**Compact autonomous floor scrubber: product brief**

**Who needs it and why**
- Convenience stores and small supermarkets mop by hand at night. They need a small robot that wet-cleans hard floors among shelves and leaves them fit to walk on.
- We sell through cleaning-equipment dealers, who install and service it.

**Cleaning**
- Scrubbed path at least 350 mm wide; picks up crumbs and grit as well as dirty water.
- Draws dirt out from shelf bases on at least one side.
- Carries 15 litres of clean water.
- Runs three hours on a charge at an average 350 W.

**Getting about**
- Drives straight through a 600 mm gap.
- Parks under a 750 mm counter, in a bay 750 mm deep.
- Travels at 0.8 m/s or more.
- Climbs, and parks full on, a 10% ramp. It need not clean there.
- Dry mass at most 70 kg, for two people and a van.

**Must fit**
- Our existing 25.6 V dock: two sprung contacts 40 mm apart, 274 mm above the floor, 50 mm out from the wall, 8 A.
- Dealers' stock of 22 mm panel controls (IEC 60947-5-1).

**Safety and care**
- One stop button cuts every motor.
- If it dies in an aisle, one shop worker rolls it away without tools.
- Shop staff fill, empty and clean it daily without tools.
- Everything near the floor lives with water, detergent and grit.

**Volume, cost and making**
- 1,500 a year.
- Works cost up to 4,000 euros.
- Our trade is sheet-metal work and bench assembly. Any mould must pay back within two years, and there is no automated line.

The designer's answer:

**What the aisle and the ramp ask**

I take 60 kg dry as the mass budget, so the robot weighs 75 kg full. On a 10% ramp gravity pulls with 75 × 9.81 × 0.0995 = 73 N. Rolling resistance at 3% adds 22 N, so climbing needs 95 N.

The battery must give 350 W for three hours, or 1,050 Wh. Lead-acid at about 35 Wh/kg would weigh 30 kg, bring the robot to 79 kg and break the 70 kg limit. A lithium iron phosphate pack of 25.6 V and 50 Ah holds 1,280 Wh in 11 kg.

**Stacking water over the battery**

The pack is 330 × 180 × 135 mm. Set behind the tanks, it would stretch a 680 mm machine to 860 mm. On top, it would cover the fillers. It therefore lies on the chassis pan, with a shelf 320 mm above the floor and two tanks side by side on that. The top cover comes out at 660 mm.

Clean and dirty water could share one vessel with a flexible wall, but staff would have to clean round that wall every day. Two separate tanks of one shape need only one rotational mould, which then makes 3,000 tanks a year. Inside, 191 × 272 × 288 mm gives 15.0 litres; neck and sump give back what corners and waists take.

**Sharing the floor between caster, roller and wheels**

Two 140 mm drive wheels stand 400 mm apart, with a bought 60 mm caster ahead. The scrubber fits between. Two 200 mm disc brushes would cover the width, but their centres would lie 156 mm from the caster's swivel, and their 100 mm radius plus the caster's 56 mm swing uses all of that. Discs also scatter crumbs. One roller, 80 mm in diameter and 400 mm long, leaves room for a hood and a tray. It turns against the travel, throws litter up a rubber ramp and over its own top, and drops it into a drawer behind.

The deck hangs on four parallel links. A roller held at a fixed height would lose the floor as it wears, so the lift actuator runs down and leaves the deck floating, from 10 mm below a new roller's touch to 13 mm above. Its own weight, about 45 N, presses the bristles. At a friction of 0.6 that takes 45 × 0.6 × 0.04 = 1.1 Nm. The 0.45 Nm motor gives 0.45 × 48/15 = 1.4 Nm through its toothed belt, before losses. The 300 N actuator lifts the deck 30 mm for travel.

One side brush on the right sweeps shelf dirt inward. A second would cost another motor, bracket and brush, and the brief asks for one side.

**Wheels without gearboxes**

Inboard gearmotors would have to lie in the 238 mm between the axle ends, where the squeegee's post and arm work. I use hub motors. Each is rated at 4 Nm, so the pair pushes with 2 × 4 / 0.07 = 114 N against the 95 N needed. Their 820 degrees a second is 1.0 m/s.

Each fixed axle is hollow stainless, 17 mm across with flats 14 mm apart where an aluminium mount clamps it. If the two wheels carried the whole robot, each would see 368 N at 47 mm from the mount. That is 17.3 Nm on a section modulus of 353 mm³, or 49 MPa; a threefold bump brings 147 MPa, below the 190 MPa that 303 stainless bears at least before it yields.

Parking full on the ramp takes 73 × 0.07 = 5.1 Nm, and two spring-applied brakes hold 8 Nm. Each has a latching hand lever reached under the rear cover, so a dead robot can be pushed.

**A squeegee that follows**

A fixed squeegee about 230 mm behind the axle would be dragged 21° askew on a 0.6 m turn, and the support wheels at its ends, which stand wider than the body, could not give way to a shelf. Mine swings 25° each way on an acetal knuckle and yields to pillars. Two springs centre it and press the blades down with an estimated 16 to 25 N, set by the hole they hook into. The body is a die-cast crescent on two hand knobs in open slots, so it pulls out when it snags.

A rope winch raises it. Taking 3.5 kg at 200 mm and 25 N at 240 mm behind the hinge, the rope, at 137 mm, needs about 94 N as the blades leave the floor, and an estimated 115 N at the top, where the springs pull hardest; the 2.5 Nm winch gives 119 N at 21 mm, a thin margin that is still to be tested and that its 4 Nm peak backs up. For work the winch runs on 80° and pays out 29 mm, while full swing needs at most about 25 mm, so the rope never steers the arm. Two wheels behind the axle catch the robot if it is pulled over backward. They land at 11° of tilt.

**What gets made, and how**

The frame is laser-cut and bent sheet: our own trade, and no tooling to pay back. The chassis and deck are stainless because they stand in detergent; the uprights, bulkhead and shelf above the pan are galvanised. Outer shells are 3 mm PC-ABS, injection moulded, with bosses drafted so that they leave the mould. Small round parts are turned. Motors, brakes, battery, lidar, cameras, fan and pump are bought.

**Water, air and wires**

Clean water runs through a stop cock, strainer, pump and valve to a drip bar on the hood. A 32 mm hose, 480 mm long between its ends, bows far enough for the full swing. The fan draws through the recovery tank, where a ball float shuts at 12 litres. The drain hose is stowed with its mouth 50 mm above that level. The power and control boards stand on a bulkhead ahead of the tanks, and harnesses are tied to bridges cut in the sheet. The stop button's two contacts each drop one of two relays in series ahead of every motor that drives, cleans or lifts, and the brakes fall on.

**Building and opening it**

Wheels, caster and bumper go on the chassis first, then uprights, bulkhead and front shell, then deck, squeegee arm, fan and pump. Side panels are screwed on from inside before battery and tanks close the space; top, rear cover and doors come last. Staff reach the fillers through a hatch, and the drain hose and strainer through a magnetic rear door. Roller and tray come out through the right brush door, the roller after two thumb screws.

**Check against the brief**

- Path: met, 400 mm against 350 mm.
- Litter, pick-up and dry floor: to be tested.
- Shelf bases: layout met, brush tips 275 mm from centre; sweeping to be tested.
- Clean water: 15.0 litres as drawn, filled into the neck, but not shown for every tank. One moulded 3 mm short, which its gasket allows, holds 0.16 litres less, so the mould must gain that room before release.
- Running time: met on paper, 1,280 / 350 = 3.7 hours against three.
- 600 mm gap: met in width, about 535 mm over side brush and support wheel, running straight. A swung squeegee reaches further.
- Counter and bay: met, 679 mm high and about 680 mm long over brush and handle, or about 690 mm from the wall when docked, against 750 mm each way.
- Speed: met on paper, 1.0 m/s against 0.8 m/s.
- Ramp: met on torque. The tyres run on floor not yet dried, so grip is to be tested.
- Dry mass: estimated at 60 kg, to be weighed.
- Dock: met. The contacts match its spacing of 40 mm and height of 274 mm, and the handle stands 38 mm behind them against the dock's 50 mm. A charge takes over six hours.
- Panel controls: met, 22.3 mm holes.
- Stop button: missed by one motor. The circuit, to be proved on each machine, cuts all but the lidar's enclosed scanner, and the brief says every motor. I ask the buyer whether that one, or the mirror of the safety scanner that replaces it, may keep turning; if not, the button must cut its supply too before release. How has to be worked out: the lidar is fed through the computer, ahead of the relays, and a safety scanner that drops the relays can't be fed from behind them.
- Rolling away: met. With both brakes released it takes about 22 N on the level, and up to about 59 N more, (45 + 25 + 29) × 0.6 with the squeegee's own weight, if it dies with roller and squeegee down.
- Daily care without tools: met for filling, emptying, strainer, roller, tray and squeegee. The side brush is cleaned in place, as a screw holds it.
- Floor environment: material choices made, life to be tested.
- Works cost and mould payback: not costed. One tank mould, a sheet frame and a single side brush serve it. Before release the robot must be quoted against 4,000 euros, and every mould, those of the shells and the die-cast squeegee included, against the 3,000 robots of two years.

Some weak spots stay open. The recovery tank takes 12 litres of the 15, so if less than a fifth stays on the floor or leaves with the air, the float stops work early. As a dry floor is the aim, the returned share has to be measured, and the tank enlarged to hold it. The strip outside the roller is only swept on the right, and missed on the left, so the robot's lanes must overlap there. At low doses the drip bar may wet unevenly; its 1.2 mm jets have to be sized by trial. The bumper has 5 mm of travel and suits creeping speed only; lidar, cameras and ultrasonic sensors must stop the robot before that. Guarding people at travel speed is missed: I can't leave their shins to a navigation computer at 1.0 m/s, and before release a safety-rated laser scanner must take the lidar's place, drop the stop relays itself and be proved, with its field set at each speed by the longest measured stopping distance. The room it needs in the nose, a field that still lets the robot through the 600 mm gap and along shelves, and its weight on the works cost have to be worked out. The model still has the lidar, not the safety scanner, and its stop button doesn't yet cut the lidar's supply. The front skirt's free ends are flexible and lean on bumper, chassis and corner braces in a knock; trials have to show whether they need a stiffening rib. The tank plugs are EPDM and must have at least 60 Shore A, a hardness not yet given in the model, as suction may pull softer ones in; even at that hardness their hold is to be tested with the suction hose blocked.

design.py (build123d, millimetres) builds the pieces and their assembly, and ends with product, the parts list, where each made piece names the folder of its shop programs. Its other words: bodies: what moves as one, the first standing still; joins: how the copies of a body hold; joints: a tree, each at 0 in the pose drawn; after: joints that move first; holds_by: the pair that keeps a setting, or hand, or load; stops: copies that meet at the end of a range; loops: pins that close a linkage; couples: gears, screws, belts and cables; followers: pushed along until they touch; rolls: how it runs on the floor; springs: their two ends; cables: drawn only; order: each copy with the way it comes from, and how far; show: about six seconds of the product at work; along: threaded on before the wire is fixed; in_place: wound, tied or threaded where it sits; carries: the load of its use; yearly: how many are made in a year; spec: the ratings, loads, sizes and flows of such a product; drives: what moves each axis; tools: tool points with their payload; harnesses: wires and cables with their ends, holds and runs, cut to length. Part 1 of 5:

FILE: design.py
"""Compact autonomous floor scrubber. The nose points to -y, the robot's left is +x, the origin lies on the floor between the drive wheels."""
from functools import cache
from math import acos, atan2, cos, degrees, dist, hypot, pi, radians, sin, tan

from build123d import *


# ---- Body in plan: arcs at nose, tail and sides, joined by four round corners
HEIGHT = 660
HALF_WIDTH = 243
NOSE_Y = -373
TAIL_Y = 253
MID_Y = (NOSE_Y + TAIL_Y) / 2
END_R, SIDE_R, CORNER_R = 1100, 4000, 115
LEAN, LEAN_Z = 0.5, 139
WALL = 3
GAP = 1
GLUE_LINE = 0.15
FAR = 800

# ---- Shells
SKIRT_Z, SKIRT_REAR_Z = 25, 32
SHELL_Z = 96
RIM_Z, RIM_SLOPE = 558, 8.5
SEAM_Y, REAR_SEAM_Y = -205, 150
STRIP_Z = (527, 549)
PILLAR_FRONT = [(-66, SHELL_Z, 48), (-8, 488, 45), (REAR_SEAM_Y, STRIP_Z[1], 0)]
PILLAR_REAR = [(REAR_SEAM_Y, STRIP_Z[0], 0), (77, 498, 35), (36, SHELL_Z, 35)]
SKIRT_END = [(92, SHELL_Z, 0), (88, 70, 12), (58, 56, 12), (56, SKIRT_REAR_Z, 6)]
DOOR_Y, DOOR_Z, DOOR_R = -62, 88, 10
SKIRT_SETBACK = 4
LAP_Y, LAP_Z = (-200, -72), (90, 108)
RIM_R, LIP_R = 2, 3
SIDE_SONAR_BEARING, SIDE_SONAR_SINK = 115, 1.4
BOSS_D, BOSS_PILOT = 8.6, 3.8
BOSS_DRAFT = 0.55
WELL_D, WELL_DRAFT = 13, 2

# ---- Nose
SLOT_Z = (180, 229)
SLOT_DRAFT, SLOT_R = (3, 1), (12, 5)
SLOT_BACK = [(42, -296), (270, -219)]
LIDAR_Y, LIDAR_Z = -326, 187
LIDAR_HEAD_D, LIDAR_BASE, LIDAR_BASE_Z = 64, 72, 220
CAMERA_Z = 504
POCKET_MOUTH, POCKET_MOUTH_Z = (170, 68, 24), 508
POCKET_FLOOR, POCKET_FLOOR_Y = (112, 40, 18), -358
WINDOW, ROOF_WINDOW, WINDOW_T, WINDOW_LAP = (98, 30), (98, 22), 2, 4
LENSES, LENS_D = [(x, 0) for x in (-17, 2, 18)], 14
RECESS_Z, RECESS_HALF = (343, 468), (99, 88)
RECESS_DEPTH, RECESS_DEEP_Z = 32, 430
ROOF_TILT, ROOF_MIDDLE = 41, (0, -356, 449)
SONAR_X, SONAR_Y, SONAR_Z = 125, -366.5, 139
SONAR_D = 33
SONAR_BARREL_D, SONAR_BOSS_L = 24, 9
LIGHT_Z, LIGHT_BEARING = LEAN_Z, 54
LIGHT_RING, LIGHT_ISLAND = (94, 23), (82, 11)
BUMPER_Z, BUMPER_PROUD, BUMPER_END_Y, BUMPER_END_R = (25, 67), 8, -230, 9
BUMPER_STEP_X, BUMPER_STEP_Z = 186, 29
BUMPER_TRAVEL, BUMPER_WALL = 5, 4.5

# ---- Cap
CAP_INSET, CAP_DRAFT = 25, 1
TOP_LIP = 6
BAND_TAB_Z = 646
BAND_TABS = [(s * x, y) for s in (1, -1) for x, y in ((70, -334), (200, -240), (201, 100))]
CONTROL_Y, STOP_X, BUTTON_X = 141, 49, 128
PANEL_HOLE_D = 22.3  # IEC 60947-5-1 panel hole
HATCH, HATCH_Y, HATCH_DEPTH, HATCH_WALL, HATCH_OPEN = (370, 250, 25), -100, 14, 4, 116
HATCH_PIN, HATCH_PIN_HOLE_D, HATCH_HEEL = (HATCH_Y + HATCH[1] / 2 - 8.8, HEIGHT - 5.5), 3.94, 6
TOP_SCREWS = [(s * 176, y) for s in (1, -1) for y in (-180, -40)]
BASIN, BASIN_Z = (322, 126, 30), 642
GUTTER_GAP = 2.2
SCREEN, SCREEN_BORDER, SCREEN_Y = (121, 76, 1), 5.5, 72.5  # a 5 inch module, with an active area of 108 x 64.8, and the border of its glass

# ---- Faces of the frame that the shells are screwed to
NOSE_PLATE_Y, BULKHEAD_Y, UPRIGHT_X, REAR_BAR_Y = -335, -306, 210, 228
FRONT_BOSSES = [(s * 186, z) for s in (1, -1) for z in (285, 525)]
CHIN_BOSSES = [(s * 80, 128) for s in (1, -1)]
SKIRT_BOSSES = [(s * 80, 80) for s in (1, -1)]
BUMPER_BOSSES, BUMPER_FINGERS = ([(s * x, 46) for s in (1, -1)] for x in (80, 48))
PANEL_BOSSES = [(-140, 215), (-140, 520), (-70, 370), (50, 565)]
PILLAR_BOSSES = [(-25, 205), (25, 205), (30, 450)]
REAR_COVER_SCREWS = [(s * 138, z) for s in (1, -1) for z in (300, 505)]
STRIP_BOSSES = [(s * 100, sum(STRIP_Z) / 2) for s in (1, -1)]
REAR_PANEL_BOSSES = [(s * 100, 578) for s in (1, -1)]
HANDLE_X, HANDLE_Z, HANDLE_D, HANDLE_REACH, HANDLE_R, HANDLE_THREAD = 70, 578, 12.7, 58, 26, 14
DOCK_X, DOCK_Z, DOCK_PAD, DOCK_PAD_T, DOCK_SCREW_X = 20, 274, (104, 30), 22, 41
DOCK_WALL, DOCK_EYE_D = 2.5, 12
DOCK_STUD_L, WASHER_M6, NUT_M6 = 38, (6.4, 12, 1.6), (6, 10, 5.2)
VENT, VENTS = (70, 5), [(80, z) for z in range(182, 254, 12)]
EXHAUST, EXHAUST_D, EXHAUST_Y, COLLAR_Y = (-105, 230), 34, 208, 226
GRILLE_SLOTS = [(-10.8, 15), (-5.4, 25), (0, 27), (5.4, 25), (10.8, 15)]
REAR_SONAR_X, REAR_SONAR_Y, REAR_SONAR_Z = 142, 243, 190
SERVICE_DOOR, SERVICE_DOOR_Z = (240, 206, 8), 400
SERVICE_MAGNETS = [(s * 108, z) for z in (306, 495) for s in (1, -1)]

# ---- Sheet gauges and their inner bend radii
HEAVY, MEDIUM, LIGHT, THIN = 3.04, 2.28, 1.9, 1.52
BEND_R = {HEAVY: 4, MEDIUM: 2.5, LIGHT: 2.5, THIN: 1.6}
TIE_SLOT = (7, 3.5)
CLINCH_HOLE, CLINCH_BODY = {4: 5.4, 5: 6.4, 6: 8.7}, {4: (7.9, 2), 5: (8.7, 2), 6: (11, 4)}  # self-clinching nuts, by thread

# ---- Frame
CHASSIS_Z, CHASSIS_HALF, CHASSIS_END_Y = 165, 232, 172
UNDER_Z = CHASSIS_Z - HEAVY
CHASSIS_FLANGE_Y, CHASSIS_FLANGE_Z = (-212, 110), 137
NOSE_PLATE_HALF, NOSE_PLATE_Z = 100, 32
BRACE_Z, BRACE_W, BRACE_KNEE, BRACE_SCREW_X, BRACE_SCREW_Y = 59, 22, (194, -279), 93, -202
CHASSIS_LEGS, CHASSIS_LEG_Z = [(-212, -192), (-74, -54)], 38
MAGNET, DOOR_MAGNETS = (6, 3), [(y, z) for y in (-198, -68) for z in (46, 70)]
GROMMETS, GROMMET_D = [(100, -205), (-100, -205), (135, -240), (175, -222), (-150, -228)], 28
UPRIGHT_Y, UPRIGHT_TOP_Z = (-200, 140), HEIGHT - HATCH_DEPTH - WALL
INNER_X = UPRIGHT_X - LIGHT
UPRIGHT_SCREWS = [(192, y) for y in (-180, -85, 20)]
BULKHEAD_Z, BULKHEAD_SCREWS = (264, 545), [(-186, z) for z in (285, 405, 525)]
SHELF_Z, SHELF_LIP, SHELF_END_Y, SHELF_END_HALF = 320, 12, 29, 156
SHELF_SCREWS = [(y, SHELF_Z + 20) for y in (-150, 60)]
LOWER_BAR_Z, UPPER_BAR_Z = (252, 312), (490, 596)
BAR_TAB_HALF, BAR_TAB_Z, BREAKER = 39, 402, (-10, 366)
LOWER_BAR_SCREWS, UPPER_BAR_SCREWS = ([(124, z) for z in heights] for heights in ((264, 302), (502, 530)))
DESK, DESK_HALF = [(REAR_BAR_Y, 608), (179, HEIGHT - WALL), (159, HEIGHT - WALL)], 135
SLEEVE_D, SLEEVE_STOP_D, SLEEVE_L, BUMPER_SPRING_D, BUMPER_SPRING_WIRE = 7.94, 9.525, 25, 11.4, 0.8
BUMPER_BOSS_Y, BUMPER_FINGER_Y = NOSE_PLATE_Y + HEAVY - SLEEVE_L, -349.5  # the fingers stand 1.5 short of the light beams

TRACK, WHEEL_D, TYRE_HALF = 400, 140, 22
RIM_D, RIM_BORE, RIM_HALF = 126, 104, 16
WHEEL_SCREWS, WHEEL_SCREW_CIRCLE, WHEEL_CLOCKING, WHEEL_COUNTERBORE = 8, 114, 12, (8.5, 3)
WHEEL_BEARING, WHEEL_BEARING_Z = (17, 35, 10), 13  # 6003
BEARING_GRIP = 0.01  # a side, in aluminium
WHEEL_SEAL = (17, 28, 5)
STATOR_D, STATOR_SEAT_D, STATOR_HALF = 90, 20, 9
AXLE_END, AXLE_BORE, AXLE_FLATS, AXLE_FLATS_END, KEY_W, KEY_FLOOR = -81, 10, 14, -34.5, 6.35, 8.55
LEAD_WINDOW_W, LEAD_WINDOW_Z, LEAD_NOTCH_R, WHEEL_LEADS_D, POTTING_L = 7.94, (-12.5, 2.5), 21, 5.4, 15
SPIGOT_Z, O_RING, O_RING_Z, O_RING_GROOVE = 11.5, (101, 1.5), 13.8, (2, 1.15)
BRAKE_D, BRAKE_Z, BRAKE_DISC_D, BRAKE_DISC_Z, BRAKE_HUB = 84, (-47, -25), 70, (-32, -28), (40, 36, 34)
RELEASE_PIN, RELEASE_PIN_D, RELEASE_T, RELEASE_THROW = (46, 24, -39), 5, 4, 20
MOUNT, MOUNT_SCREW_Y, MOUNT_SLOT, MOUNT_THREAD = (31.75, 63.5), 21, 17.1, 20
MOUNT_X = TRACK / 2 + BRAKE_Z[0] - MOUNT[0] / 2
CLAMP_Z, CLAMP_T, CLAMP_GAP = (WHEEL_D - AXLE_FLATS) / 2, 6.35, 0.2

# ---- Caster and side brush
CASTER_Y, CASTER_TRAIL, CASTER_D = -270, 25, 60
CASTER_Z, CASTER_HOLES, CASTER_PLATE_T = 82, (46, 46), 3
HANGER_HALF, HANGER_Y, HANGER_SCREWS, PRONG_Z = 66, (-312, -234), (168, 54), (91, 101)
BRUSH, BRUSH_R, TUFTS, TUFT_KNEE_R = (-174, -286), 102, 8, 72
BRUSH_PLATE_Z, BRUSH_MOTOR_D, BRUSH_MOTOR_L, BRUSH_MOTOR_CIRCLE = 42, 37, 70, 30
BRUSH_BRACKET_SCREWS = [(-122, BRUSH[1] + y) for y in (-12, 12)]
HEX_AF, HEX_Z, HEX_SET_Z, HEX_BORE_L = 12.7, (18, 39), 35, 11

# ---- Brush deck, in y and z
ROLLER, ROLLER_D, ROLLER_L = (-150, 40), 80, 400
HOOD_Y, HOOD_Z, HOOD_HALF, HOPPER_Z = -197, 86, 203, 74
HOOD = [(-74, HOPPER_Z), (-118, HOPPER_Z), (-136, HOOD_Z), (-169, HOOD_Z), (HOOD_Y, 58), (HOOD_Y, SKIRT_Z)]
CHEEK_X = HOOD_HALF + HEAVY
BELT_PITCH, PULLEY_TEETH, BELT_CENTRES, BELT_ANGLE, BELT_X = 3, (15, 48), 74.1, 56.5, 217.5  # HTD 246-3M-9
ROLLER_MOTOR = (ROLLER[0] + BELT_CENTRES * cos(radians(BELT_ANGLE)), ROLLER[1] + BELT_CENTRES * sin(radians(BELT_ANGLE)))
ROLLER_MOTOR_D, ROLLER_MOTOR_L, ROLLER_MOTOR_CIRCLE = 52, 90, 38
ROLLER_BEARING, ROLLER_SEAL = (12, 28, 8), (16, 28, 5)  # 6001
HOUSING_D, HOUSING_X, HOUSING_CIRCLE, HOUSING_FLANGE_D = 36, (178, 209), 45, 52
IDLER_CAP_D, IDLER_CAP_L = 36, 14
ROLLER_PLAY, ROLLER_FLOAT = 0.3, (1, 0.5)  # across its sockets, and behind the driven and the idle end
SHAFT_X, SHAFT_SHOULDER_X, DRIVE_PIN_X, SHAFT_FLAT_L, FLAT = (158, BELT_X + 6), 186, 166, 12, 0.5
GUARD_R, GUARD_H, GUARD_WALL, GUARD_CIRCLE, GUARD_CLOCKING, GUARD_EAR_T = (13.4, 28.2), 20.5, 1.8, 68, 120, 3
THUMB_SCREWS = [(y, 81) for y in (-183, -100)]
RAIL_Y, RAIL_Z, RAIL_LIP_Z = (-110, HOOD[0][0]), 13, 24
TRAY_W, TRAY_WALL, TRAY_Y, TRAY_Z, TRAY_LIP = 33, 1.6, -92.5, (RAIL_Z + THIN, 70.5), 45
TRAY_TAB, TRAY_NUB_X, TRAY_NUB = 22, -192, (6, 1.2)
RAMP_TIP, RAMP_KNEE, RAMP_GRIP = (-175, 1), (-189, 13), 5
RAMP_X = (-120, ROLLER_L / 2)  # it ends short of the side brush, which has swept that strip
TRAY_DRAINS = range(-175, 176, 50)
DRIP_Z, DRIP_D, DRIP_WALL, DRIP_X, DRIP_TURN_R, DRIP_TAIL = 36, 6.35, 0.7, (-170, 190), 24, 30
DRIP_HOLES, DRIP_JET_D = range(-150, 180, 64), 1.2
LINK_L, LINK_T, LINK_PIN_D, PIN_HOLE_D, BUSH = 85, 4.76, 7.94, 8.2, (8, 10, 15, 1)
DECK_LIFT, DECK_SINK, DECK_FLOAT, DECK_PIN_Y, DECK_PIN_Z = 30, 10, 23, -216, (84, 114)
LINK_ANGLE = 90 - degrees(acos(DECK_LIFT / 2 / LINK_L))
LINK_PIVOTS = [(DECK_PIN_Y - LINK_L * cos(radians(LINK_ANGLE)), z + DECK_LIFT / 2) for z in DECK_PIN_Z]
DECK_PINS = [(DECK_PIN_Y, z) for z in DECK_PIN_Z]
LINK_X = HANGER_HALF + BUSH[3] + 0.2
LIFT_PIN, LUG_HALF, ROD_D, FLOAT_SLEEVE = (-181, 117), 20, 14, (22.225, (-7.5, 13.5))
BRIDGE_Z, LUG_Z = 41, 64
CLIP_6, CLIP_9 = (6, 12, 0.7), (9, 18.5, 1.1)  # DIN 6799

SQUEEGEE_Y, SQUEEGEE_R, SQUEEGEE_Z, SQUEEGEE_HALF, HOLLOW_HALF = -113, (324, 268), (16, 46), 221, 198
REAR_CENTRE = 90  # the rear blade curves about a point so far behind the front blade's, so that their tips meet
PORT_R = (sum(SQUEEGEE_R) + REAR_CENTRE) / 2
PORT_D, PORT_Z = 32, 70  # for hose of 32 bore
CUFF_BORE, CUFF_D, CUFF_L, CUFF_GRIP, CLAMP_W = 30, 38, 42, 20, 9
HOSE_BOW = [([33, 191, 232], (0.2, -0.7, 1)), ([-15, 106, 375], (-0.65, -0.2, 1))]  # places and headings of the suction hose, 480 long between its cuffs for the whole swing
BLADE_T, BLADE_H, BLADE_ANGLES, STRAP_T, STRAP_Z = 3, 44, (46, 58.5), 1.21, (19, 43)
BLADE_SCREW_ANGLES = [[s * angle for s in (1, -1) for angle in angles] for angles in ((7, 19, 31), (9.3, 25.3, 50))]
BLADE_SCREW_Z, BLADE_THREAD, NOTCH_ANGLES, NOTCH = 30, 7, range(-36, 37, 12), 6
KNOB_ANGLE, BLADE_HOLE_D = 11, 4.5
SUPPORT_X, SUPPORT_Y, SUPPORT_D, SUPPORT_HUB_D, SUPPORT_W, SUPPORT_FLANGE = 237, 130, 50, 40, 20, 1.5
SUPPORT_Z = SUPPORT_D / 2 + 2  # the wheels land when the blades have folded back by 2
SUPPORT_SETTING, SUPPORT_FEET = 4, [(335, 26), (330, 35)]  # up and down in its slot; radius and angle of the bracket's screws
PIVOT_Y, SWING, POST_D, JOURNAL_D, POST_THREAD = -42, 25, 22.225, 12, 20
KNUCKLE, KNUCKLE_Z, KNUCKLE_NOSE = (50.8, 54, 22.225), 32, 16
KNUCKLE_TOP = KNUCKLE_Z + KNUCKLE[2] / 2
YOKE_Y, YOKE_HALF, YOKE_Z, YOKE_SCREWS = (82, 108), 132, (26, 54, 76), [(-70, 99), (70, 99)]
VEE_HALF = (50, 23.5)  # at the mouth and at the top of the yoke's vee
TIP_WHEEL = (115, SUPPORT_D / 2 + 22)  # clears a sill of 20, and lands at 11 degrees of tilt, before the robot overbalances
ARM_HINGE_Y, ARM_HALF, ARM_LIFT, ARM_DROP = -16, 28, 13.5, 0.8
MAST_Y, MAST_HALF, MAST_HOLES_Z, SPRING_FOOT, ANCHOR_L, SPRING_D, SPRING_WIRE = 40, 15, (90, 100, 110), (114, 34), 9, 18, 2
DRUM, DRUM_D, WINCH_X = (100, 205), 40, 14
ROPE_D, ROPE_HOLE_D, NIPPLE_D = 2, 4.2, 6
BARREL_SEAT_R, BARREL_SEAT_D, ROPE_SLOT_W = DRUM_D / 2 - 1, 5, 2.4  # for the rope's swaged barrel nipple of 4.8 x 12
ROPE_R = (DRUM_D + ROPE_D) / 2
ROPE_Y = DRUM[0] + ROPE_R
ROPE_WRAP, PAY_OUT = 150, 80  # degrees of rope on the drum as the blades land, and how far the winch then runs on to its lower end switch
NIPPLE = (0, ROPE_Y, SQUEEGEE_Z[1] - NIPPLE_D / 2 * sin(acos(ROPE_HOLE_D / NIPPLE_D)))  # seated under the arm's hole
FAIRLEAD = (0, ROPE_Y)  # a bush in the chassis leads the rope square onto the drum at any swing
WINCH_HOLES, WINCH_FEET = [(y, z) for y in (-14, 14) for z in (-11, 29)], [(WINCH_X + 24, DRUM[0] + y) for y in (-31, 31)]

# ---- Water and air
TANK, TANK_R, TANK_WALL, TANK_X, TANK_Y = (199, 280, 296), 18, 4, 102.5, -60
TANK_RIBS = (95, 185)
TANK_BACK_Y = TANK_Y + TANK[1] / 2
NECK_D, NECK_H, NECK_BORE, PLUG_D = 136, 11, 90, 98
DOME_HALF, DOME_R = 76, 7
NECKS = [(s * TANK_X, TANK_Y) for s in (1, -1)]
GASKET = (104, 126, 18)  # squeezed to 12 with 40 N, so that it seals on a tank that is 3 short or tall
SUMP, SUMP_R, SUMP_BACK_Y = (96, 56, 34), 7, TANK_BACK_Y + 6
LEVEL_SENSOR, LEVEL_SENSOR_D = (-60, -108), 16
BREATHER_Y, BREATHER_D = 50.5, 3
SUCTION, AIR, DRAIN, OUTLET = (-56, 588), (-125, 598), (-80, 309), (78, 306)
HOSE_Y, HOSE_R, HOSE_END_Z = 178, 52, 608  # the drain hose's mouth stands 50 above the water at which the float shuts
HOSE_CLIP_Z, HOSE_CLIP_REACH, HOSE_BRACKET_W = 460, 18, 24
HOSE_BRACKET_SCREWS = [(y, HOSE_CLIP_Z) for y in (112, 132)]
ELBOW_D, ELBOW_REACH, ELBOW_DROP, DRAIN_D, DRAIN_BORE = 32, 32, 48, 25, 19
BARB_D, BARB_L, WELD_FLANGE, OUTLET_D, OUTLET_L = 20, 32, 4, 16, 12
COCK_THREAD, COCK_PLUG_D, COCK_SPOUT, COCK_SHUT = (13.16, 1.337, 9), 12, (22, 16), 90  # G 1/4, ISO 228
STRAINER, STRAINER_REACH, STRAINER_SPOUT, STRAINER_HOLES = (76, 498), 26, 27, (20, 0)
SEAL_WALL, SEAL_FLANGE, SEAL_SQUEEZE = 4, 2, 0.45
FAN, FAN_FEET, FAN_MOUNT_H, FAN_H = (AIR[0], TANK_BACK_Y + ELBOW_REACH), (100, 96), 10, 120
PIPE_D, PIPE_WALL, PIPE_Z = 33.4, 3.4, (CHASSIS_Z + FAN_MOUNT_H + FAN_H - 12, AIR[1] - 30)
PUMP, PUMP_FEET = (112, 135), [(48, -25), (48, 25)]
VALVE, VALVE_FEET, WATER_Z = (PUMP[0], 64), (40, 0), 182

# ---- Electrics
BATTERY, BATTERY_Y, BATTERY_FEET, BATTERY_FOOT_H = (330, 180, 135), -65, (140, 200), 8
BOARD_T, BOARD_R, BOARD_HOLE_D, STANDOFF_L = 1.6, 3, 3.2, 12
BOARD_Y = BULKHEAD_Y + STANDOFF_L
POWER_BOARD, POWER_BOARD_AT = (170, 110), (90, 335)
CONTROL_BOARD, CONTROL_BOARD_AT = (110, 70), (115, 465)
POWER_BOARD_HOLES = [(u, v) for u in (-80, 0, 80) for v in (-50, 50)]
CONTROL_BOARD_HOLES = [(u, v) for u in (-50, 50) for v in (-30, 30)]
LIGHT_BOARD, LIGHT_BOARD_R, LIGHT_SCREWS = (74, 22), 96, [(-32, 0), (32, 0)]
DRIVER, DRIVER_AT = (130, 97, 30), (-98, 345)
COMPUTER, COMPUTER_AT = (104, 90, 34), (-116, 470)
CLIFF_SENSORS, CLIFF_HOLES = [(198, -262, 0), (-218, -140, 90), (0, -320, 0), (192, 100, 0), (-192, 100, 0)], (36, 0)  # x, y and angle
LOOKOUT_X, LOOKOUT_TILT, LOOKOUT_TAB_L = 110, 35, 22  # two more see the floor 400 ahead of the caster
SWITCH_HOLES = (22, 0)
SPEAKER, SPEAKER_HOLES = (-62, -205), (0, 48)
BREAKER_L, BREAKER_STUDS = 38, [(0, -14), (0, 14)]
SHROUD, SHROUD_Z, SHROUD_DEPTH, SHROUD_WALL, SHROUD_SCREWS = (52, 72, 6), 362, 50, 2, (64, 0)
LEAD_SLOT_X, LEAD_SLOT_W = (BREAKER[0], 14), 7
LIDAR_TOP_Z, LIDAR_SCREWS = 258, [(x, y) for x in (-28, 28) for y in (-350, -320)]
CAMERA, CAMERA_SETBACK, CAMERA_HOLE_X = (90, 24, 24), 4, (22.5, 40)
CAMERA_SPACER_L = BULKHEAD_Y - POCKET_FLOOR_Y - CAMERA_SETBACK - CAMERA[2]
UP, DOWN, LEFT, RIGHT, FRONT, REAR = [0, 0, 1], [0, 0, -1], [1, 0, 0], [-1, 0, 0], [0, -1, 0], [0, 1, 0]

# ---- What goes in of each plug, as (width, height, depth), and the sockets of bought units as (plug, mouth, way out)
PLUGS = {"XT60": (11.6, 4.4, 8), "XT30": (10.2, 5.2, 6), "Mini-Fit 2x3": (13.8, 9.6, 9), "Mini-Fit 2x5": (22.2, 9.6, 9), "JST VH 2": (7.9, 8.5, 7), "JST ZH 3": (6, 3.4, 3),
         "RJ45": (11.7, 6.6, 13), "USB-A": (12, 4.5, 12), "USB-C": (8.3, 2.4, 6.5),
         **{f"JST XH {pins}": (2.3 + 2.5 * pins, 5.7, 5) for pins in (2, 3, 4)}, **{f"JST PH {pins}": (1.8 + 2 * pins, 4.5, 4.5) for pins in (2, 3, 4)}}
SOCKETS = {
    "Battery": [("XT60", (140, BATTERY[1] / 2, 105), REAR), ("JST XH 4", (45, -BATTERY[1] / 2, 100), FRONT)],
    "Wheel driver": [(plug, (u, v, DRIVER[2]), UP) for plug, u, v in (
        ("Mini-Fit 2x5", -40, -36), ("Mini-Fit 2x5", 10, -36), ("XT30", -48, 36), ("JST XH 4", -24, 36), ("JST VH 2", -15, -36), ("JST VH 2", 38, -36))],
    "Computer": [(plug, (u, v, COMPUTER[2]), UP) for plug, u, v in (("USB-A", -34, 33), ("USB-A", 0, 33), ("USB-A", 34, 33), ("JST VH 2", -38, -33), ("JST PH 3", -16, -33), ("RJ45", 12, -33), ("JST PH 2", 38, -33))],
    "Lidar": [("RJ45", (0, LIDAR_BASE / 2, -10), REAR)],
    "Depth camera": [("USB-C", (0, 0, 0), DOWN)],
    "Touchscreen": [("USB-C", (-SCREEN[0] / 2, 0, -6), RIGHT)],
    "Ultrasonic sensor": [("JST PH 4", (0, v, -22), DOWN) for v in (-3.5, 3.5)],
    "Cliff sensor": [("JST ZH 3", (0, -6, 8), FRONT)],
    "Bumper sensor": [("JST ZH 3", (0, 0, -4), DOWN)],
    "Level sensor": [("JST PH 3", (0, 0, 8), UP)],
    "Stop button": [("JST XH 4", (0, 0, -36), DOWN)],
    "Mode knob": [("JST PH 3", (0, 0, -26), DOWN)],
    "Push button": [("JST PH 2", (0, 0, -26), DOWN)],
    "Dock eye": [("JST PH 4", (0, 0, -24), DOWN)],
    "Suction fan": [("Mini-Fit 2x3", (0, -44, 30), FRONT)],
    "Brush motor": [("JST XH 2", (0, 0, -BRUSH_MOTOR_L), DOWN)],
    "Winch motor": [("JST XH 2", (0, 24, -30), DOWN)],
    "Pump": [("JST XH 2", (64, 0, 40), UP)],
    "Water valve": [("JST PH 2", (0, 0, 58), UP)],
}

# ---- Bridges for cable ties on the faces of the frame, as (u, v, direction of the cable)
SIDE_TIES = {"low 1": (-160, 250, 0), "low 2": (-65, 250, 0), "low 3": (30, 250, 0), "high 1": (-185, 626, 0), "high 2": (-45, 626, 0),
             "dock 1": (-150, 285, 0), "dock 2": (-30, 285, 0), "dock 3": (85, 285, 0), "tail": (85, 585, -35)}
TIES = {
    "underside": {"roller": (135, -200, 90), "hose 1": (45, -40, 90), "hose 2": (-5, -112, 0), "left corner": (145, -305, 55), "right corner": (-160, -314, 0), "riser": (164, -264, 80), "brush": (-160, -260, 70),
                  "flank": (-205, -222, 90), "left stern": (203, 142, 90), "right stern": (-203, 142, 90),
                  **{f"{side} {unit} {k}": (s * x, y, 90) for side, s in (("left", 1), ("right", -1)) for unit, x in (("wheel", 88), ("brake", 104)) for k, y in ((1, -75), (2, -155))}},
    "floor": {"left wheel 3": (30, -240, 0), "left brake 3": (30, -258, 0), "speaker 1": (-135, -182, 0)},
    "nose plate": {f"nose {k}": (x, 108, 0) for k, x in enumerate((90, 48, 0, -48, -90), 1)},
    "bulkhead front": {f"lookout {k}": (x, 286, 0) for k, x in enumerate((150, 45, -80), 1)},
    "bulkhead": {"cross 1": (-60, 278, 0), "cross 2": (-150, 278, 0), "lidar": (-9, 335, 90), "bus": (0, 416, 0), "level": (70, 532, 90), "rear 1": (35, 535, 0), "rear 2": (-70, 535, 0), "rear 3": (-150, 535, 0)},
    "left flange": {"riser 1": (-272, 310, 90), "riser 2": (-272, 410, 90), "top": (-250, 525, 70)},
    "right flange": {"cross 3": (-235, 278, 0), "speaker 2": (-250, 320, 90), "screen": (-228, 532, 90), "rear 4": (-265, 470, 115), "rear 5": (-220, 350, 90)},
    **{f"{side} upright": {f"{side} {name}": bridge for name, bridge in (SIDE_TIES | own).items()} for side, own in (("left", {"hose": (122, 410, 90)}), ("right", {}))},
    "lower bar": {"dock 4": (118, 290, 0), "dock 5": (62, 298, 0), **{f"rear {k}": (x, 262, 0) for k, x in enumerate((-132, -62, 62, 132), 6)}},
    "upper bar": {f"control {k}": (x, 558, 0) for k, x in enumerate((135, 55, -12, -115), 1)},
}


# ======================================================================== Sketches and features that many pieces share
def slope(angle):
    return tan(radians(angle))


def polar(r, angle, centre=(0, 0)):
    return centre[0] + r * cos(radians(angle)), centre[1] + r * sin(radians(angle))


def at_x(x):
    """The plane across the robot's width at x; its coordinates are y and z, and it looks toward +x."""
    return Plane.YZ.offset(x)


def at_y(y):
    """The plane across the robot's length at y; its coordinates are x and z, and it looks toward the nose."""
    return Plane.XZ.offset(-y)


def at_z(z):
    return Plane.XY.offset(z)


def outline(points, plane=Plane.XY):
    """A face through corners (u, v) or (u, v, radius)."""
    with BuildSketch() as sketch:
        with BuildLine():
            Polyline([p[:2] for p in points], close=True)
        make_face()
        for u, v, radius in (p for p in points if len(p) > 2 and p[2]):
            fillet(sketch.vertices().sort_by_distance((u, v, 0))[0], radius)
    face = sketch.face()
    return plane * (face if face.normal_at().Z > 0 else -face)


def panel(size, plane=Plane.XY, centre=(0, 0), grow=0):
    """A rectangle (width, height, corner radius), or an oblong (width, height)."""
    with BuildSketch(plane) as sketch:
        with Locations(centre):
            if len(size) == 2:
                SlotOverall(size[0] + 2 * grow, size[1] + 2 * grow)
            else:
                RectangleRounded(size[0] + 2 * grow, size[1] + 2 * grow, size[2] + grow)
    return sketch.sketch.face()


def block(x, y, z, mode=Mode.ADD):
    """A box between two values on each axis."""
    with Locations((sum(x) / 2, sum(y) / 2, sum(z) / 2)):
        Box(abs(x[1] - x[0]), abs(y[1] - y[0]), abs(z[1] - z[0]), mode=mode)


def rounds(plane, spots, d, span, draft=0, mode=Mode.ADD):
    """Cylinders square to a plane, from span[0] to span[1]; with draft they widen on that way."""
    height = abs(span[1] - span[0])
    radii = (d / 2, d / 2 + height * slope(draft))[::1 if span[1] > span[0] else -1]
    with Locations([plane.location * Pos(u, v, sum(span) / 2) for u, v in spots]):
        if draft:
            Cone(*radii, height, mode=mode)
        else:
            Cylinder(d / 2, height, mode=mode)


def holes(plane, spots, d, span=(-7, 7), draft=0):
    rounds(plane, spots, d, span, draft, Mode.SUBTRACT)


def turned(points, mode=Mode.ADD):
    """A body of revolution about z through corners (radius, z)."""
    revolve(outline(points, Plane.XZ), Axis.Z, mode=mode)


def folded(points, t, plane, span):
    """Sheet of thickness t, bent at the corners of a line; the metal lies to the left of the line."""
    line = [Vector(p) for p in points]
    ways = [(b - a).normalized() for a, b in zip(line, line[1:])]
    near, far = [], []
    for point, a, b in zip(line, ways[:1] + ways, ways + ways[-1:]):
        turn, inner = a.cross(b).Z, BEND_R[t]
        radii = (0, 0) if a is b else (inner + t, inner)[::1 if turn > 0 else -1]
        across = point + Vector(-a.Y - b.Y, a.X + b.X) * (t / (1 + a.dot(b)))
        near.append((point.X, point.Y, radii[0]))
        far.append((across.X, across.Y, radii[1]))
    prism(near + far[::-1], plane, span)


def prism(points, plane, span, mode=Mode.ADD):
    extrude(outline(points, plane.offset(span[0])), span[1] - span[0], dir=plane.z_dir, mode=mode)


def symmetric(half):
    """A line of corners, carried on as its mirror image."""
    return half + [(-p[0], *p[1:]) for p in half[::-1]]


def circle_of(count, d, first=0, centre=(0, 0)):
    return [polar(d / 2, first + 360 * k / count, centre) for k in range(count)]


def corners(size, centre=(0, 0)):
    return [(centre[0] + u, centre[1] + v) for u in dict.fromkeys(both(size[0] / 2)) for v in dict.fromkeys(both(size[1] / 2))]


def both(value):
    return -value, value


CENTRE = [(0, 0)]
ALL = both(FAR)


# ======================================================================== The skin
def corner_centre():
    """Centre of the rear left corner, from the middle of the body: its arc touches the tail's and the side's."""
    end, side = Vector(0, TAIL_Y - MID_Y - END_R), Vector(HALF_WIDTH - SIDE_R, 0)
    a, b, apart = END_R - CORNER_R, SIDE_R - CORNER_R, (end - side).length
    angle = atan2(end.Y, end.X - side.X) + acos((b * b + apart * apart - a * a) / (2 * b * apart))
    return end, side, side + Vector(cos(angle), sin(angle)) * b


END_CENTRE, SIDE_CENTRE, CORNER = corner_centre()
RIM = Plane((0, NOSE_Y, RIM_Z), x_dir=(1, 0, 0), z_dir=(0, -slope(RIM_SLOPE), 1))
ROOF = Plane(ROOF_MIDDLE, x_dir=(1, 0, 0), z_dir=(0, -1, -slope(ROOF_TILT)))
LIGHTS = [Plane((s * CORNER.X, MID_Y - CORNER.Y, LIGHT_Z), x_dir=(*polar(1, s * LIGHT_BEARING), 0), z_dir=(*polar(1, s * LIGHT_BEARING - 90), 0)) for s in (1, -1)]
SIDE_SONARS = [Plane((s * CORNER.X, MID_Y + CORNER.Y, SONAR_Z), x_dir=(*polar(1, s * SIDE_SONAR_BEARING), 0), z_dir=(*polar(1, s * SIDE_SONAR_BEARING - 90), 0)).offset(CORNER_R - SIDE_SONAR_SINK) for s in (1, -1)]


def plan(inset, z, setback=0):
    """The body's outline at a height, drawn in by inset."""
    r = CORNER_R - inset
    a, b = (CORNER + (CORNER - centre).normalized() * r for centre in (END_CENTRE, SIDE_CENTRE))
    middle = CORNER + Vector(1, 1).normalized() * r
    with BuildSketch(Plane((0, MID_Y + setback, z))) as sketch:
        with BuildLine():
            for s in (1, -1):
                ThreePointArc((-a.X, s * a.Y), (0, s * (TAIL_Y - MID_Y - inset)), (a.X, s * a.Y))
                ThreePointArc((s * b.X, -b.Y), (s * (HALF_WIDTH - inset), 0), (s * b.X, b.Y))
                for t in (1, -1):
                    ThreePointArc([(s * p.X, t * p.Y) for p in (a, middle, b)])
        make_face()
    return sketch.sketch.face()


@cache
def hull(inset, setback=0):
    """The body, filled in; its walls lean in a little toward the top."""
    with BuildPart() as part:
        loft([plan(inset + (z - LEAN_Z) * slope(LEAN), z, setback) for z in (-50, FAR)], ruled=True)
    return part.part


def rounded_rim():
    body = split(bisect_by=RIM, keep=Keep.BOTTOM)
    fillet(body.faces().sort_by(Axis.Z)[-1].edges(), RIM_R)


@cache
def skin():
    """The wall that most shells are cut from, up to the sloping rim."""
    with BuildPart() as part:
        add(hull(0))
        rounded_rim()
        add(hull(WALL), mode=Mode.SUBTRACT)
    return part.part


def bosses(plane, spots, way, d=BOSS_D, setback=0):
    """Cored screw bosses from a face of the frame out to the skin."""
    with BuildPart() as cores:
        rounds(plane, spots, BOSS_PILOT, (0, 50 * way), -BOSS_DRAFT)
        add(hull(WALL + 0.5, setback), mode=Mode.INTERSECT)
    with BuildPart() as part:
        rounds(plane, spots, d, (0, 50 * way), BOSS_DRAFT)
        add(hull(WALL - 0.5, setback), mode=Mode.INTERSECT)
        add(cores.part, mode=Mode.SUBTRACT)
    return part.part


def lidar_slot(grow):
    """The room of the slot across the nose; its back wall sweeps out to both sides."""
    back = [(x, y + grow * 1.06) for x, y in SLOT_BACK]
    floor, roof = ([(NOSE_Y + run, z - s * grow + s * run * slope(draft)) for run in (-10, 180)] for z, draft, s in zip(SLOT_Z, SLOT_DRAFT, (1, -1)))
    with BuildPart() as part:
        extrude(outline(floor + roof[::-1], Plane.YZ), back[1][0], both=True)
        extrude(outline([(back[1][0], -400), back[1], back[0], *[(-x, y) for x, y in back], (-back[1][0], -400)]), HEIGHT, mode=Mode.INTERSECT)
        for z, radius in zip(SLOT_Z, SLOT_R):
            fillet([e for e in part.edges() if e.center().Y > back[0][1] - 1 and abs(e.center().X) < 200 and e.length > 60 and abs(e.center().Z - z) < 12], radius + grow)
    return part.part


def camera_pocket(grow):
    """The dished pocket round the forward camera."""
    with BuildPart() as part:
        loft([panel(POCKET_MOUTH, at_y(NOSE_Y - 0.5 + grow), (0, POCKET_MOUTH_Z), grow * 0.35), panel(POCKET_FLOOR, at_y(POCKET_FLOOR_Y + grow), (0, CAMERA_Z), grow * 0.35)], ruled=True)
    return part.part


def floor_recess(grow):
    """The recess under the floor camera: a tilted roof, and a back that runs out into the nose."""
    (low, high), (wide, narrow) = RECESS_Z, RECESS_HALF
    with BuildPart() as part:
        sections = []
        for depth in (-4, 44):
            side = grow - depth * slope(14)
            top = ROOF_MIDDLE[2] + (ROOF_MIDDLE[1] - NOSE_Y - depth) / slope(ROOF_TILT) + grow / sin(radians(ROOF_TILT))
            half = lambda z: narrow + (wide - narrow) * (high - z) / (high - low) + side
            sections.append(outline([(-half(low - 20), low - 20), (half(low - 20), low - 20), (half(top), top, 16 + grow), (-half(top), top, 16 + grow)], at_y(NOSE_Y + depth)))
        loft(sections, ruled=True)
        lean = RECESS_DEPTH / (RECESS_DEEP_Z - low)
        holes(at_z(low), [(0, NOSE_Y + END_R)], 2 * (END_R + 40 * lean - grow * hypot(1, lean)), (-40, 150), -degrees(atan2(lean, 1)))
    return part.part


def nose_room(inset):
    """All that lies deeper than inset under the nose's face; outside, the lips of slot, pocket and recess are blended."""
    with BuildPart() as part:
        add(hull(inset))
        for cut in (lidar_slot, camera_pocket, floor_recess):
            add(cut(inset), mode=Mode.SUBTRACT)
            if not inset:
                fillet(part.edges(Select.NEW), LIP_R)
    return part.part


def lidar_notch():
    """The opening that the lidar hangs through."""
    half, front = LIDAR_BASE / 2 + 1, LIDAR_Y - LIDAR_BASE / 2 - 1
    with BuildPart() as part:
        extrude(outline([(-half, front, 6), (half, front, 6), (half + 2, front + 80), (-half - 2, front + 80)], at_z(LIDAR_Z - 1)), 51)
    return part.part


def lookout_notches():
    """Openings in the slot's roof, through which two sensors watch the floor ahead"""
    with BuildPart() as part:
        for x in both(LOOKOUT_X):
            prism([(x - 15, -332, 4), (x + 15, -332, 4), (x + 17, -252), (x - 17, -252)], Plane.XY, (SLOT_Z[1] - 3, SLOT_Z[1] + 8))
    return part.part


def light_opening(light):
    with BuildPart() as part:
        extrude(panel(LIGHT_RING, light.offset(90), grow=0.25), 30)
    return part.part


def sonar_seats(plane, spots, way):
    rounds(plane, spots, SONAR_BARREL_D + 6, (0, -way * SONAR_BOSS_L), -1)
    holes(plane, spots, SONAR_D + 1, (0, 5 * way), 5)
    holes(plane, spots, SONAR_BARREL_D + 0.5, (way, -way * (SONAR_BOSS_L + 1)))


def make_front_shell():
    with BuildPart() as part:
        add(nose_room(0))
        rounded_rim()
        add(nose_room(WALL), mode=Mode.SUBTRACT)
        extrude(outline([(-400, SHELL_Z + 2), (SEAM_Y - GAP / 2, SHELL_Z, 3), (SEAM_Y - GAP / 2, HEIGHT), (-400, HEIGHT)], Plane.YZ), FAR, both=True, mode=Mode.INTERSECT)
        add([lidar_notch(), lookout_notches()], mode=Mode.SUBTRACT)
        extrude(panel(WINDOW, at_y(POCKET_FLOOR_Y), (0, CAMERA_Z), -WINDOW_LAP), 6, both=True, mode=Mode.SUBTRACT)
        extrude(panel(WINDOW, at_y(POCKET_FLOOR_Y), (0, CAMERA_Z), 0.3), 1, both=True, mode=Mode.SUBTRACT)
        extrude(panel(ROOF_WINDOW, ROOF, grow=-WINDOW_LAP), 8, dir=(0, 1, 0), both=True, mode=Mode.SUBTRACT)
        sonar_seats(at_y(SONAR_Y), [(x, SONAR_Z) for x in both(SONAR_X)], 1)
        for light in LIGHTS:
            add(light_opening(light), mode=Mode.SUBTRACT)
        add(bosses(at_y(BULKHEAD_Y), FRONT_BOSSES, 1))
        add(bosses(at_y(NOSE_PLATE_Y), CHIN_BOSSES, 1))
    return part.part


def skirt_z(y):
    """The skirt's lower edge rises toward the tail."""
    return SKIRT_Z + (SKIRT_REAR_Z - SKIRT_Z) * (y - SEAM_Y) / (SKIRT_END[-1][0] - SEAM_Y)


def side_panel_outline():
    return outline([(SEAM_Y + GAP / 2, SHELL_Z, 3), *PILLAR_FRONT, (REAR_SEAM_Y, HEIGHT), (SEAM_Y + GAP / 2, HEIGHT)], Plane.YZ)


def rear_cover_outline():
    return outline([(300, STRIP_Z[0] - 1.5), *PILLAR_REAR, (SKIRT_END[0][0] + 5, SHELL_Z), (300, SHELL_Z + 2)], Plane.YZ)


def door_outline(bottom=None):
    front = SEAM_Y + GAP / 2
    return outline([(front, bottom or skirt_z(front)), (DOOR_Y, bottom or skirt_z(DOOR_Y)), (DOOR_Y, DOOR_Z, DOOR_R), (front, DOOR_Z, DOOR_R)], Plane.YZ)


def with_gap(face):
    return Face(face.outer_wire().offset_2d(GAP))


@cache
def make_side_panel_left():
    with BuildPart() as part:
        extrude(side_panel_outline(), FAR)
        add(skin(), mode=Mode.INTERSECT)
        add(bosses(at_x(UPRIGHT_X), PANEL_BOSSES, 1))
    return part.part

@cache
def make_pillar_left():
    """The black pillar, which flows into the skirt. A lap holds its strip over the door between side panel and chassis."""
    front, tip = SEAM_Y + GAP / 2, DOOR_Z - 3
    with BuildPart() as under_panel:
        extrude(with_gap(side_panel_outline()), FAR, dir=(1, 0, 0))
        add(hull(WALL + 0.3), mode=Mode.SUBTRACT)
    with BuildPart() as lap:
        block((0, FAR), LAP_Y, LAP_Z)
        add(hull(WALL - 0.5), mode=Mode.INTERSECT)
        add([hull(2 * WALL - 0.5), under_panel.part], mode=Mode.SUBTRACT)
    with BuildPart() as part:
        extrude(outline([(front, tip), (DOOR_Y, tip), (DOOR_Y, skirt_z(DOOR_Y)), *SKIRT_END[::-1], (REAR_SEAM_Y, 200), (REAR_SEAM_Y, STRIP_Z[1] + 9), (front, STRIP_Z[1] + 9)], Plane.YZ), FAR)
        for neighbour in (side_panel_outline(), rear_cover_outline(), door_outline(5)):
            extrude(with_gap(neighbour), FAR, dir=(1, 0, 0), mode=Mode.SUBTRACT)
        add(skin(), mode=Mode.INTERSECT)
        add(bosses(at_x(UPRIGHT_X), PILLAR_BOSSES, 1))
        add(lap.part)
    return part.part


@cache
def make_brush_door_left():
    """Four magnets hold it on the legs of the chassis."""
    with BuildPart() as cups:
        rounds(at_x(CHASSIS_HALF), DOOR_MAGNETS, MAGNET[0] + 3.6, (0, 15), 1)
        add(hull(WALL - 0.5), mode=Mode.INTERSECT)
    with BuildPart() as part:
        extrude(door_outline(), FAR)
        add(skin(), mode=Mode.INTERSECT)
        add(cups.part)
        holes(at_x(CHASSIS_HALF), DOOR_MAGNETS, MAGNET[0] + 0.1, (0, MAGNET[1]))
        holes(at_x(CHASSIS_HALF), DOOR_MAGNETS, MAGNET[0] - 1.4, (0, 6), -1)
        holes(at_x(CHASSIS_HALF), DOOR_MAGNETS[2:], MAGNET[0] - 1.4, (0, 8.6), -1)
    return part.part


def mirrored(left):
    with BuildPart() as part:
        add(left)
        mirror(about=Plane.YZ, mode=Mode.REPLACE)
    return part.part


def make_side_panel_right():
    return mirrored(make_side_panel_left())


def make_pillar_right():
    return mirrored(make_pillar_left())


def make_brush_door_right():
    return mirrored(make_brush_door_left())


def make_front_skirt():
    with BuildPart() as part:
        add(hull(0, SKIRT_SETBACK))
        add(hull(WALL, SKIRT_SETBACK), mode=Mode.SUBTRACT)
        extrude(outline([(-400, SKIRT_Z + 2), (SEAM_Y - GAP / 2, SKIRT_Z), (SEAM_Y - GAP / 2, SHELL_Z - GAP + 0.5), (-400, SHELL_Z - GAP + 2.5)], Plane.YZ), FAR, both=True, mode=Mode.INTERSECT)
        add(bosses(at_y(NOSE_PLATE_Y), SKIRT_BOSSES, 1, setback=SKIRT_SETBACK))
        holes(at_y(NOSE_PLATE_Y), BUMPER_BOSSES + BUMPER_FINGERS, 15, (0, 50))
    return part.part


def bumper_body(inset, flat=0):
    """The bumper's crowned band, filled in; flat is taken off its crown."""
    low, high = BUMPER_Z
    with BuildPart() as part:
        loft([plan(inset - BUMPER_PROUD + max(back, flat), z) for z, back in ((low, 3), (low + 2, 1), (low + 6, 0), (high - 8, 0), (high - 3.5, 1.3), (high, 4.5))], ruled=True)
    return part.part


def bumper_outline():
    low, high = BUMPER_Z
    return outline([(-400, low + 1.8), (BUMPER_END_Y, low + 0.1, BUMPER_END_R), (BUMPER_END_Y, high - 0.1, BUMPER_END_R), (-400, high - 1.8)], Plane.YZ)


def make_bumper():
    """A touch sensor for creeping close to things, stiff enough for a touch at a corner to reach the light barrier; a harder knock lays it on the braces."""
    with BuildPart() as posts:
        rounds(at_y(BUMPER_BOSS_Y), BUMPER_BOSSES, BUMPER_SPRING_D, (0, 30), BOSS_DRAFT)
        rounds(at_y(BUMPER_FINGER_Y), BUMPER_FINGERS, 4, (0, 30), BOSS_DRAFT)
        add(hull(WALL - BUMPER_PROUD - 0.5), mode=Mode.INTERSECT)
    with BuildPart() as part:
        add(bumper_body(0))
        add(bumper_body(WALL, BUMPER_WALL - WALL), mode=Mode.SUBTRACT)
        extrude(bumper_outline(), FAR, both=True, mode=Mode.INTERSECT)
        prism(symmetric([(BUMPER_STEP_X + 2, BUMPER_Z[0]), (BUMPER_STEP_X, BUMPER_STEP_Z, 1)]), Plane.XZ, ALL, Mode.SUBTRACT)
        add(posts.part)
        holes(at_y(BUMPER_BOSS_Y), BUMPER_BOSSES, BOSS_PILOT, (0, 17.5), -BOSS_DRAFT)
    return part.part


def service_opening(grow=0):
    return panel(SERVICE_DOOR, at_y(REAR_BAR_Y), (0, SERVICE_DOOR_Z), grow)


def side_sonar_opening(seat, reach=5):
    """A flat for a sensor's bezel, and the hole for its barrel; both are flared, so that a slide draws out of them sideways."""
    with BuildPart() as part:
        for d, span in ((SONAR_D + 1, (0, reach)), (SONAR_BARREL_D + 0.5, (-WALL, 0))):
            rounds(seat, CENTRE, d, span, SIDE_SONAR_BEARING - 90 + 2)
    return part.part


def make_rear_cover():
    face = at_y(REAR_BAR_Y)
    with BuildPart() as inside:
        rounds(face, REAR_COVER_SCREWS, WELL_D + 5, (0, -30), WELL_DRAFT)
        rounds(at_y(COLLAR_Y), [EXHAUST], EXHAUST_D - 0.4, (0, -30), 1)
        holes(at_y(COLLAR_Y), [EXHAUST], EXHAUST_D - 4, (0, -30), -1)
        for seat in SIDE_SONARS:
            rounds(seat, CENTRE, SONAR_D + 3, (-WALL, 0), 72)  # a flat for the sensor's nut, which the core draws off
        add(hull(WALL - 0.5), mode=Mode.INTERSECT)
    with BuildPart() as part:
        extrude(rear_cover_outline(), FAR, both=True)
        add(skin(), mode=Mode.INTERSECT)
        add(inside.part)
        holes(face, REAR_COVER_SCREWS, WELL_D, (-WALL, -30), WELL_DRAFT)
        holes(face, REAR_COVER_SCREWS, 4.5)
        extrude(panel(DOCK_PAD, face, (0, DOCK_Z), GAP), -30, mode=Mode.SUBTRACT)
        extrude(service_opening(GAP), -30, mode=Mode.SUBTRACT)
        sonar_seats(at_y(REAR_SONAR_Y), [(x, REAR_SONAR_Z) for x in both(REAR_SONAR_X)], -1)
        add([side_sonar_opening(seat) for seat in SIDE_SONARS], mode=Mode.SUBTRACT)
        for x, z in VENTS:
            extrude(panel(VENT, face, (x, z)), -30, mode=Mode.SUBTRACT)
        for up, length in GRILLE_SLOTS:
            extrude(panel((length, 4), face, (EXHAUST[0], EXHAUST[1] + up)), -30, mode=Mode.SUBTRACT)
    return part.part


def make_service_door():
    """Four magnets hold it on the two bars; behind it lie drain hose, stop cock, strainer and main breaker"""
    face = at_y(REAR_BAR_Y)
    with BuildPart() as cups:
        rounds(face, SERVICE_MAGNETS, MAGNET[0] + 3.6, (0, -30), 1)
        add(hull(WALL - 0.5), mode=Mode.INTERSECT)
    with BuildPart() as cores:
        rounds(face, SERVICE_MAGNETS, MAGNET[0] - 1, (0, -30), -1)
        add(hull(WALL), mode=Mode.INTERSECT)
    with BuildPart() as part:
        extrude(service_opening(), -30)
        add(skin(), mode=Mode.INTERSECT)
        add(cups.part)
        add(cores.part, mode=Mode.SUBTRACT)
        holes(face, SERVICE_MAGNETS, MAGNET[0] + 0.1, (0, -MAGNET[1]))
        extrude(panel((60, 20), face, (0, UPPER_BAR_Z[0] - 12)), -30, mode=Mode.SUBTRACT)
    return part.part


def make_rear_strip():
    """It carries the two pillars on round the tail"""
    with BuildPart() as part:
        extrude(outline([(REAR_SEAM_Y + GAP, STRIP_Z[0] + GAP), (300, STRIP_Z[0] + GAP - 1.5), (300, STRIP_Z[1] - GAP + 1.5), (REAR_SEAM_Y + GAP, STRIP_Z[1] - GAP)], Plane.YZ), FAR, both=True)
        add(skin(), mode=Mode.INTERSECT)
        add(bosses(at_y(REAR_BAR_Y), STRIP_BOSSES, -1))
    return part.part


def make_rear_panel():
    with BuildPart() as part:
        extrude(outline([(REAR_SEAM_Y + GAP, STRIP_Z[1]), (300, STRIP_Z[1] + 1.5), (300, FAR), (REAR_SEAM_Y + GAP, FAR)], Plane.YZ), FAR, both=True)
        add(skin(), mode=Mode.INTERSECT)
        add(bosses(at_y(REAR_BAR_Y), REAR_PANEL_BOSSES, -1))
        holes(at_y(REAR_BAR_Y), [(x, HANDLE_Z) for x in both(HANDLE_X)], HANDLE_D + 1.3, (0, -30))
    return part.part


def cap_body(inset):
    """The cap, filled in; it widens downward by its draft."""
    top, depth = HEIGHT - TOP_LIP, 130
    with BuildPart() as part:
        loft([plan(CAP_INSET + inset - depth * slope(CAP_DRAFT), top - depth), plan(CAP_INSET + inset, top)], ruled=True)
    return part.part


def make_band():
    """The glossy band, with a gutter that closes the gap to the white shells."""
    with BuildPart() as gutter:
        add(hull(WALL + GUTTER_GAP))
        split(bisect_by=RIM.offset(-WALL), keep=Keep.BOTTOM)
    with BuildPart() as tabs:
        rounds(at_z(BAND_TAB_Z), BAND_TABS, 26, (-WALL, 0), -2)
        add(cap_body(WALL - 0.5), mode=Mode.INTERSECT)
    with BuildPart() as part:
        add(cap_body(0))
        add(gutter.part)
        split(bisect_by=RIM.offset(-2 * WALL), keep=Keep.TOP)
        add(cap_body(WALL), mode=Mode.SUBTRACT)
        add(tabs.part)
        holes(at_z(BAND_TAB_Z), BAND_TABS, 4)
    return part.part


def make_gutter_seal():
    """Foam tape round the gutter's edge, squeezed by the white shells"""
    with BuildPart() as part:
        add(hull(WALL - 0.8))
        add(hull(WALL + GUTTER_GAP), mode=Mode.SUBTRACT)
        split(bisect_by=RIM.offset(-WALL), keep=Keep.BOTTOM)
        split(bisect_by=RIM.offset(-2 * WALL), keep=Keep.TOP)
    return part.part


def hatch_outline(z, grow):
    """Round in front, tight at the hinge."""
    half, long, radius, tight = HATCH[0] / 2 + grow, HATCH[1] / 2 + grow, HATCH[2] + grow, max(1.2 + grow, 1)
    return outline([(-half, HATCH_Y - long, radius), (half, HATCH_Y - long, radius), (half, HATCH_Y + long, tight), (-half, HATCH_Y + long, tight)], at_z(z))


def hatch_cradles():
    """Two notches in the well's sides, which the hatch's pins lie in."""
    with BuildPart() as part:
        with BuildSketch(Plane.YZ), Locations((HATCH_PIN[0], HATCH_PIN[1] + 5)):
            SlotCenterToCenter(10, 4.2, rotation=90)
        extrude(amount=HATCH[0] / 2 + 4.5, both=True)
    return part.part


def basin(grow):
    """The sunken middle of the well, filled in."""
    with BuildPart() as part:
        extrude(panel(BASIN, at_z(HEIGHT - HATCH_DEPTH), (0, TANK_Y), grow), BASIN_Z - grow - HEIGHT + HATCH_DEPTH, taper=2)
    return part.part


def make_top_cover():
    under, ledge = HEIGHT - WALL, HEIGHT - HATCH_DEPTH
    with BuildPart() as part:
        loft([plan(CAP_INSET - 0.5 + back, HEIGHT - down) for down, back in ((TOP_LIP, 0), (2.5, 0.2), (0.7, 1.2), (0, 3.2))], ruled=True)
        loft([plan(CAP_INSET + 2.3, HEIGHT - TOP_LIP), plan(CAP_INSET + 2.5, under)], ruled=True, mode=Mode.SUBTRACT)
        extrude(hatch_outline(under, WALL), ledge - WALL - under, taper=2)
        for x in both(HATCH[0] / 2 + 3.5):
            extrude(panel((7, 10, 2), at_z(under), (x, HATCH_PIN[0])), -7, taper=2)
        add(basin(WALL))
        extrude(hatch_outline(HEIGHT, 0), -HATCH_DEPTH, taper=2, mode=Mode.SUBTRACT)
        add(basin(0), mode=Mode.SUBTRACT)
        holes(at_z(BASIN_Z), NECKS, GASKET[0], (-WALL, 0))
        holes(at_z(ledge), TOP_SCREWS, 4.5)
        add(hatch_cradles(), mode=Mode.SUBTRACT)
        rounds(at_z(BAND_TAB_Z), BAND_TABS, 7, (0, under - BAND_TAB_Z), 1)
        holes(at_z(BAND_TAB_Z), BAND_TABS, 2.8, (0, under - BAND_TAB_Z), -BOSS_DRAFT)
        holes(at_z(HEIGHT), [(x, CONTROL_Y) for x in both(STOP_X) + both(BUTTON_X)], PANEL_HOLE_D)
        extrude(panel(SCREEN, at_z(HEIGHT), (0, SCREEN_Y), SCREEN_BORDER + 0.5), -1, mode=Mode.SUBTRACT)
        extrude(panel(SCREEN, at_z(HEIGHT), (0, SCREEN_Y), 0.5), -5, mode=Mode.SUBTRACT)
    return part.part


def make_hatch(drilled=True):
    """The lid over the tanks' necks"""
    with BuildPart() as part:
        extrude(hatch_outline(HEIGHT - HATCH_DEPTH, -1.2), HATCH_DEPTH, taper=1)
        fillet(part.edges().group_by(Axis.Z)[-1], 1)
        extrude(hatch_outline(HEIGHT - HATCH_DEPTH, -1.2 - HATCH_WALL), HATCH_DEPTH - HATCH_WALL, taper=1, mode=Mode.SUBTRACT)
        y, z = HATCH_PIN
        extrude(outline([(y + HATCH_HEEL, HEIGHT + 1), (y + HATCH_HEEL, z), (y - 1.5, z - 10), (y + 20, z - 10), (y + 20, HEIGHT + 1)], Plane.YZ), FAR, both=True, mode=Mode.SUBTRACT)
        if drilled:
            for x in both(HATCH[0] / 2):
                holes(at_x(x), [HATCH_PIN], HATCH_PIN_HOLE_D, both(9))
        extrude(panel((60, 18), at_z(HEIGHT), (0, HATCH_Y - HATCH[1] / 2 + 26)), -5, mode=Mode.SUBTRACT)
    return part.part


def make_camera_window():
    with BuildPart() as part:
        extrude(panel(WINDOW), WINDOW_T)
        holes(Plane.XY, LENSES, LENS_D + 0.1)
    return part.part


def make_roof_window():
    with BuildPart() as part:
        extrude(panel(ROOF_WINDOW), WINDOW_T)
    return part.part


def corner_wall(outer, inner):
    """A stretch of the corner's wall between two depths, about the corner's own axis (y)."""
    with BuildPart() as part:
        rounds(Plane.XZ, CENTRE, 2 * (CORNER_R - outer - 60 * slope(LEAN)), both(60), LEAN)
        holes(Plane.XZ, CENTRE, 2 * (CORNER_R - inner), both(60))
    return part.part


def make_light_guide():
    """A luminous ring on a flange that is bonded behind the shell."""
    base = at_z(CORNER_R - 22)
    with BuildPart() as ring:
        extrude(panel(LIGHT_RING, base, grow=0.2), 25, taper=1)
        extrude(panel(LIGHT_ISLAND, base, grow=-0.2), 25, taper=-1, mode=Mode.SUBTRACT)
        add(corner_wall(0, WALL + 1), mode=Mode.INTERSECT)
    with BuildPart() as posts:
        rounds(at_z(LIGHT_BOARD_R), LIGHT_SCREWS, 6, (0, 20), 1)
        add(corner_wall(WALL + 1, 40), mode=Mode.INTERSECT)
    with BuildPart() as part:
        extrude(panel(LIGHT_RING, base, grow=5), 25, taper=1)
        add(corner_wall(WALL + GLUE_LINE, WALL + GLUE_LINE + 2.5), mode=Mode.INTERSECT)
        add(ring.part)
        add(posts.part)
        holes(at_z(LIGHT_BOARD_R), LIGHT_SCREWS, 2.3, (0, 9), -BOSS_DRAFT)
    return part.part


def make_light_insert():
    """The opaque middle of the ring, which hides the lamps."""
    with BuildPart() as part:
        extrude(panel(LIGHT_ISLAND, at_z(CORNER_R - 22), grow=-0.35), 25, taper=-1)
        add(corner_wall(0, WALL), mode=Mode.INTERSECT)
    return part.part
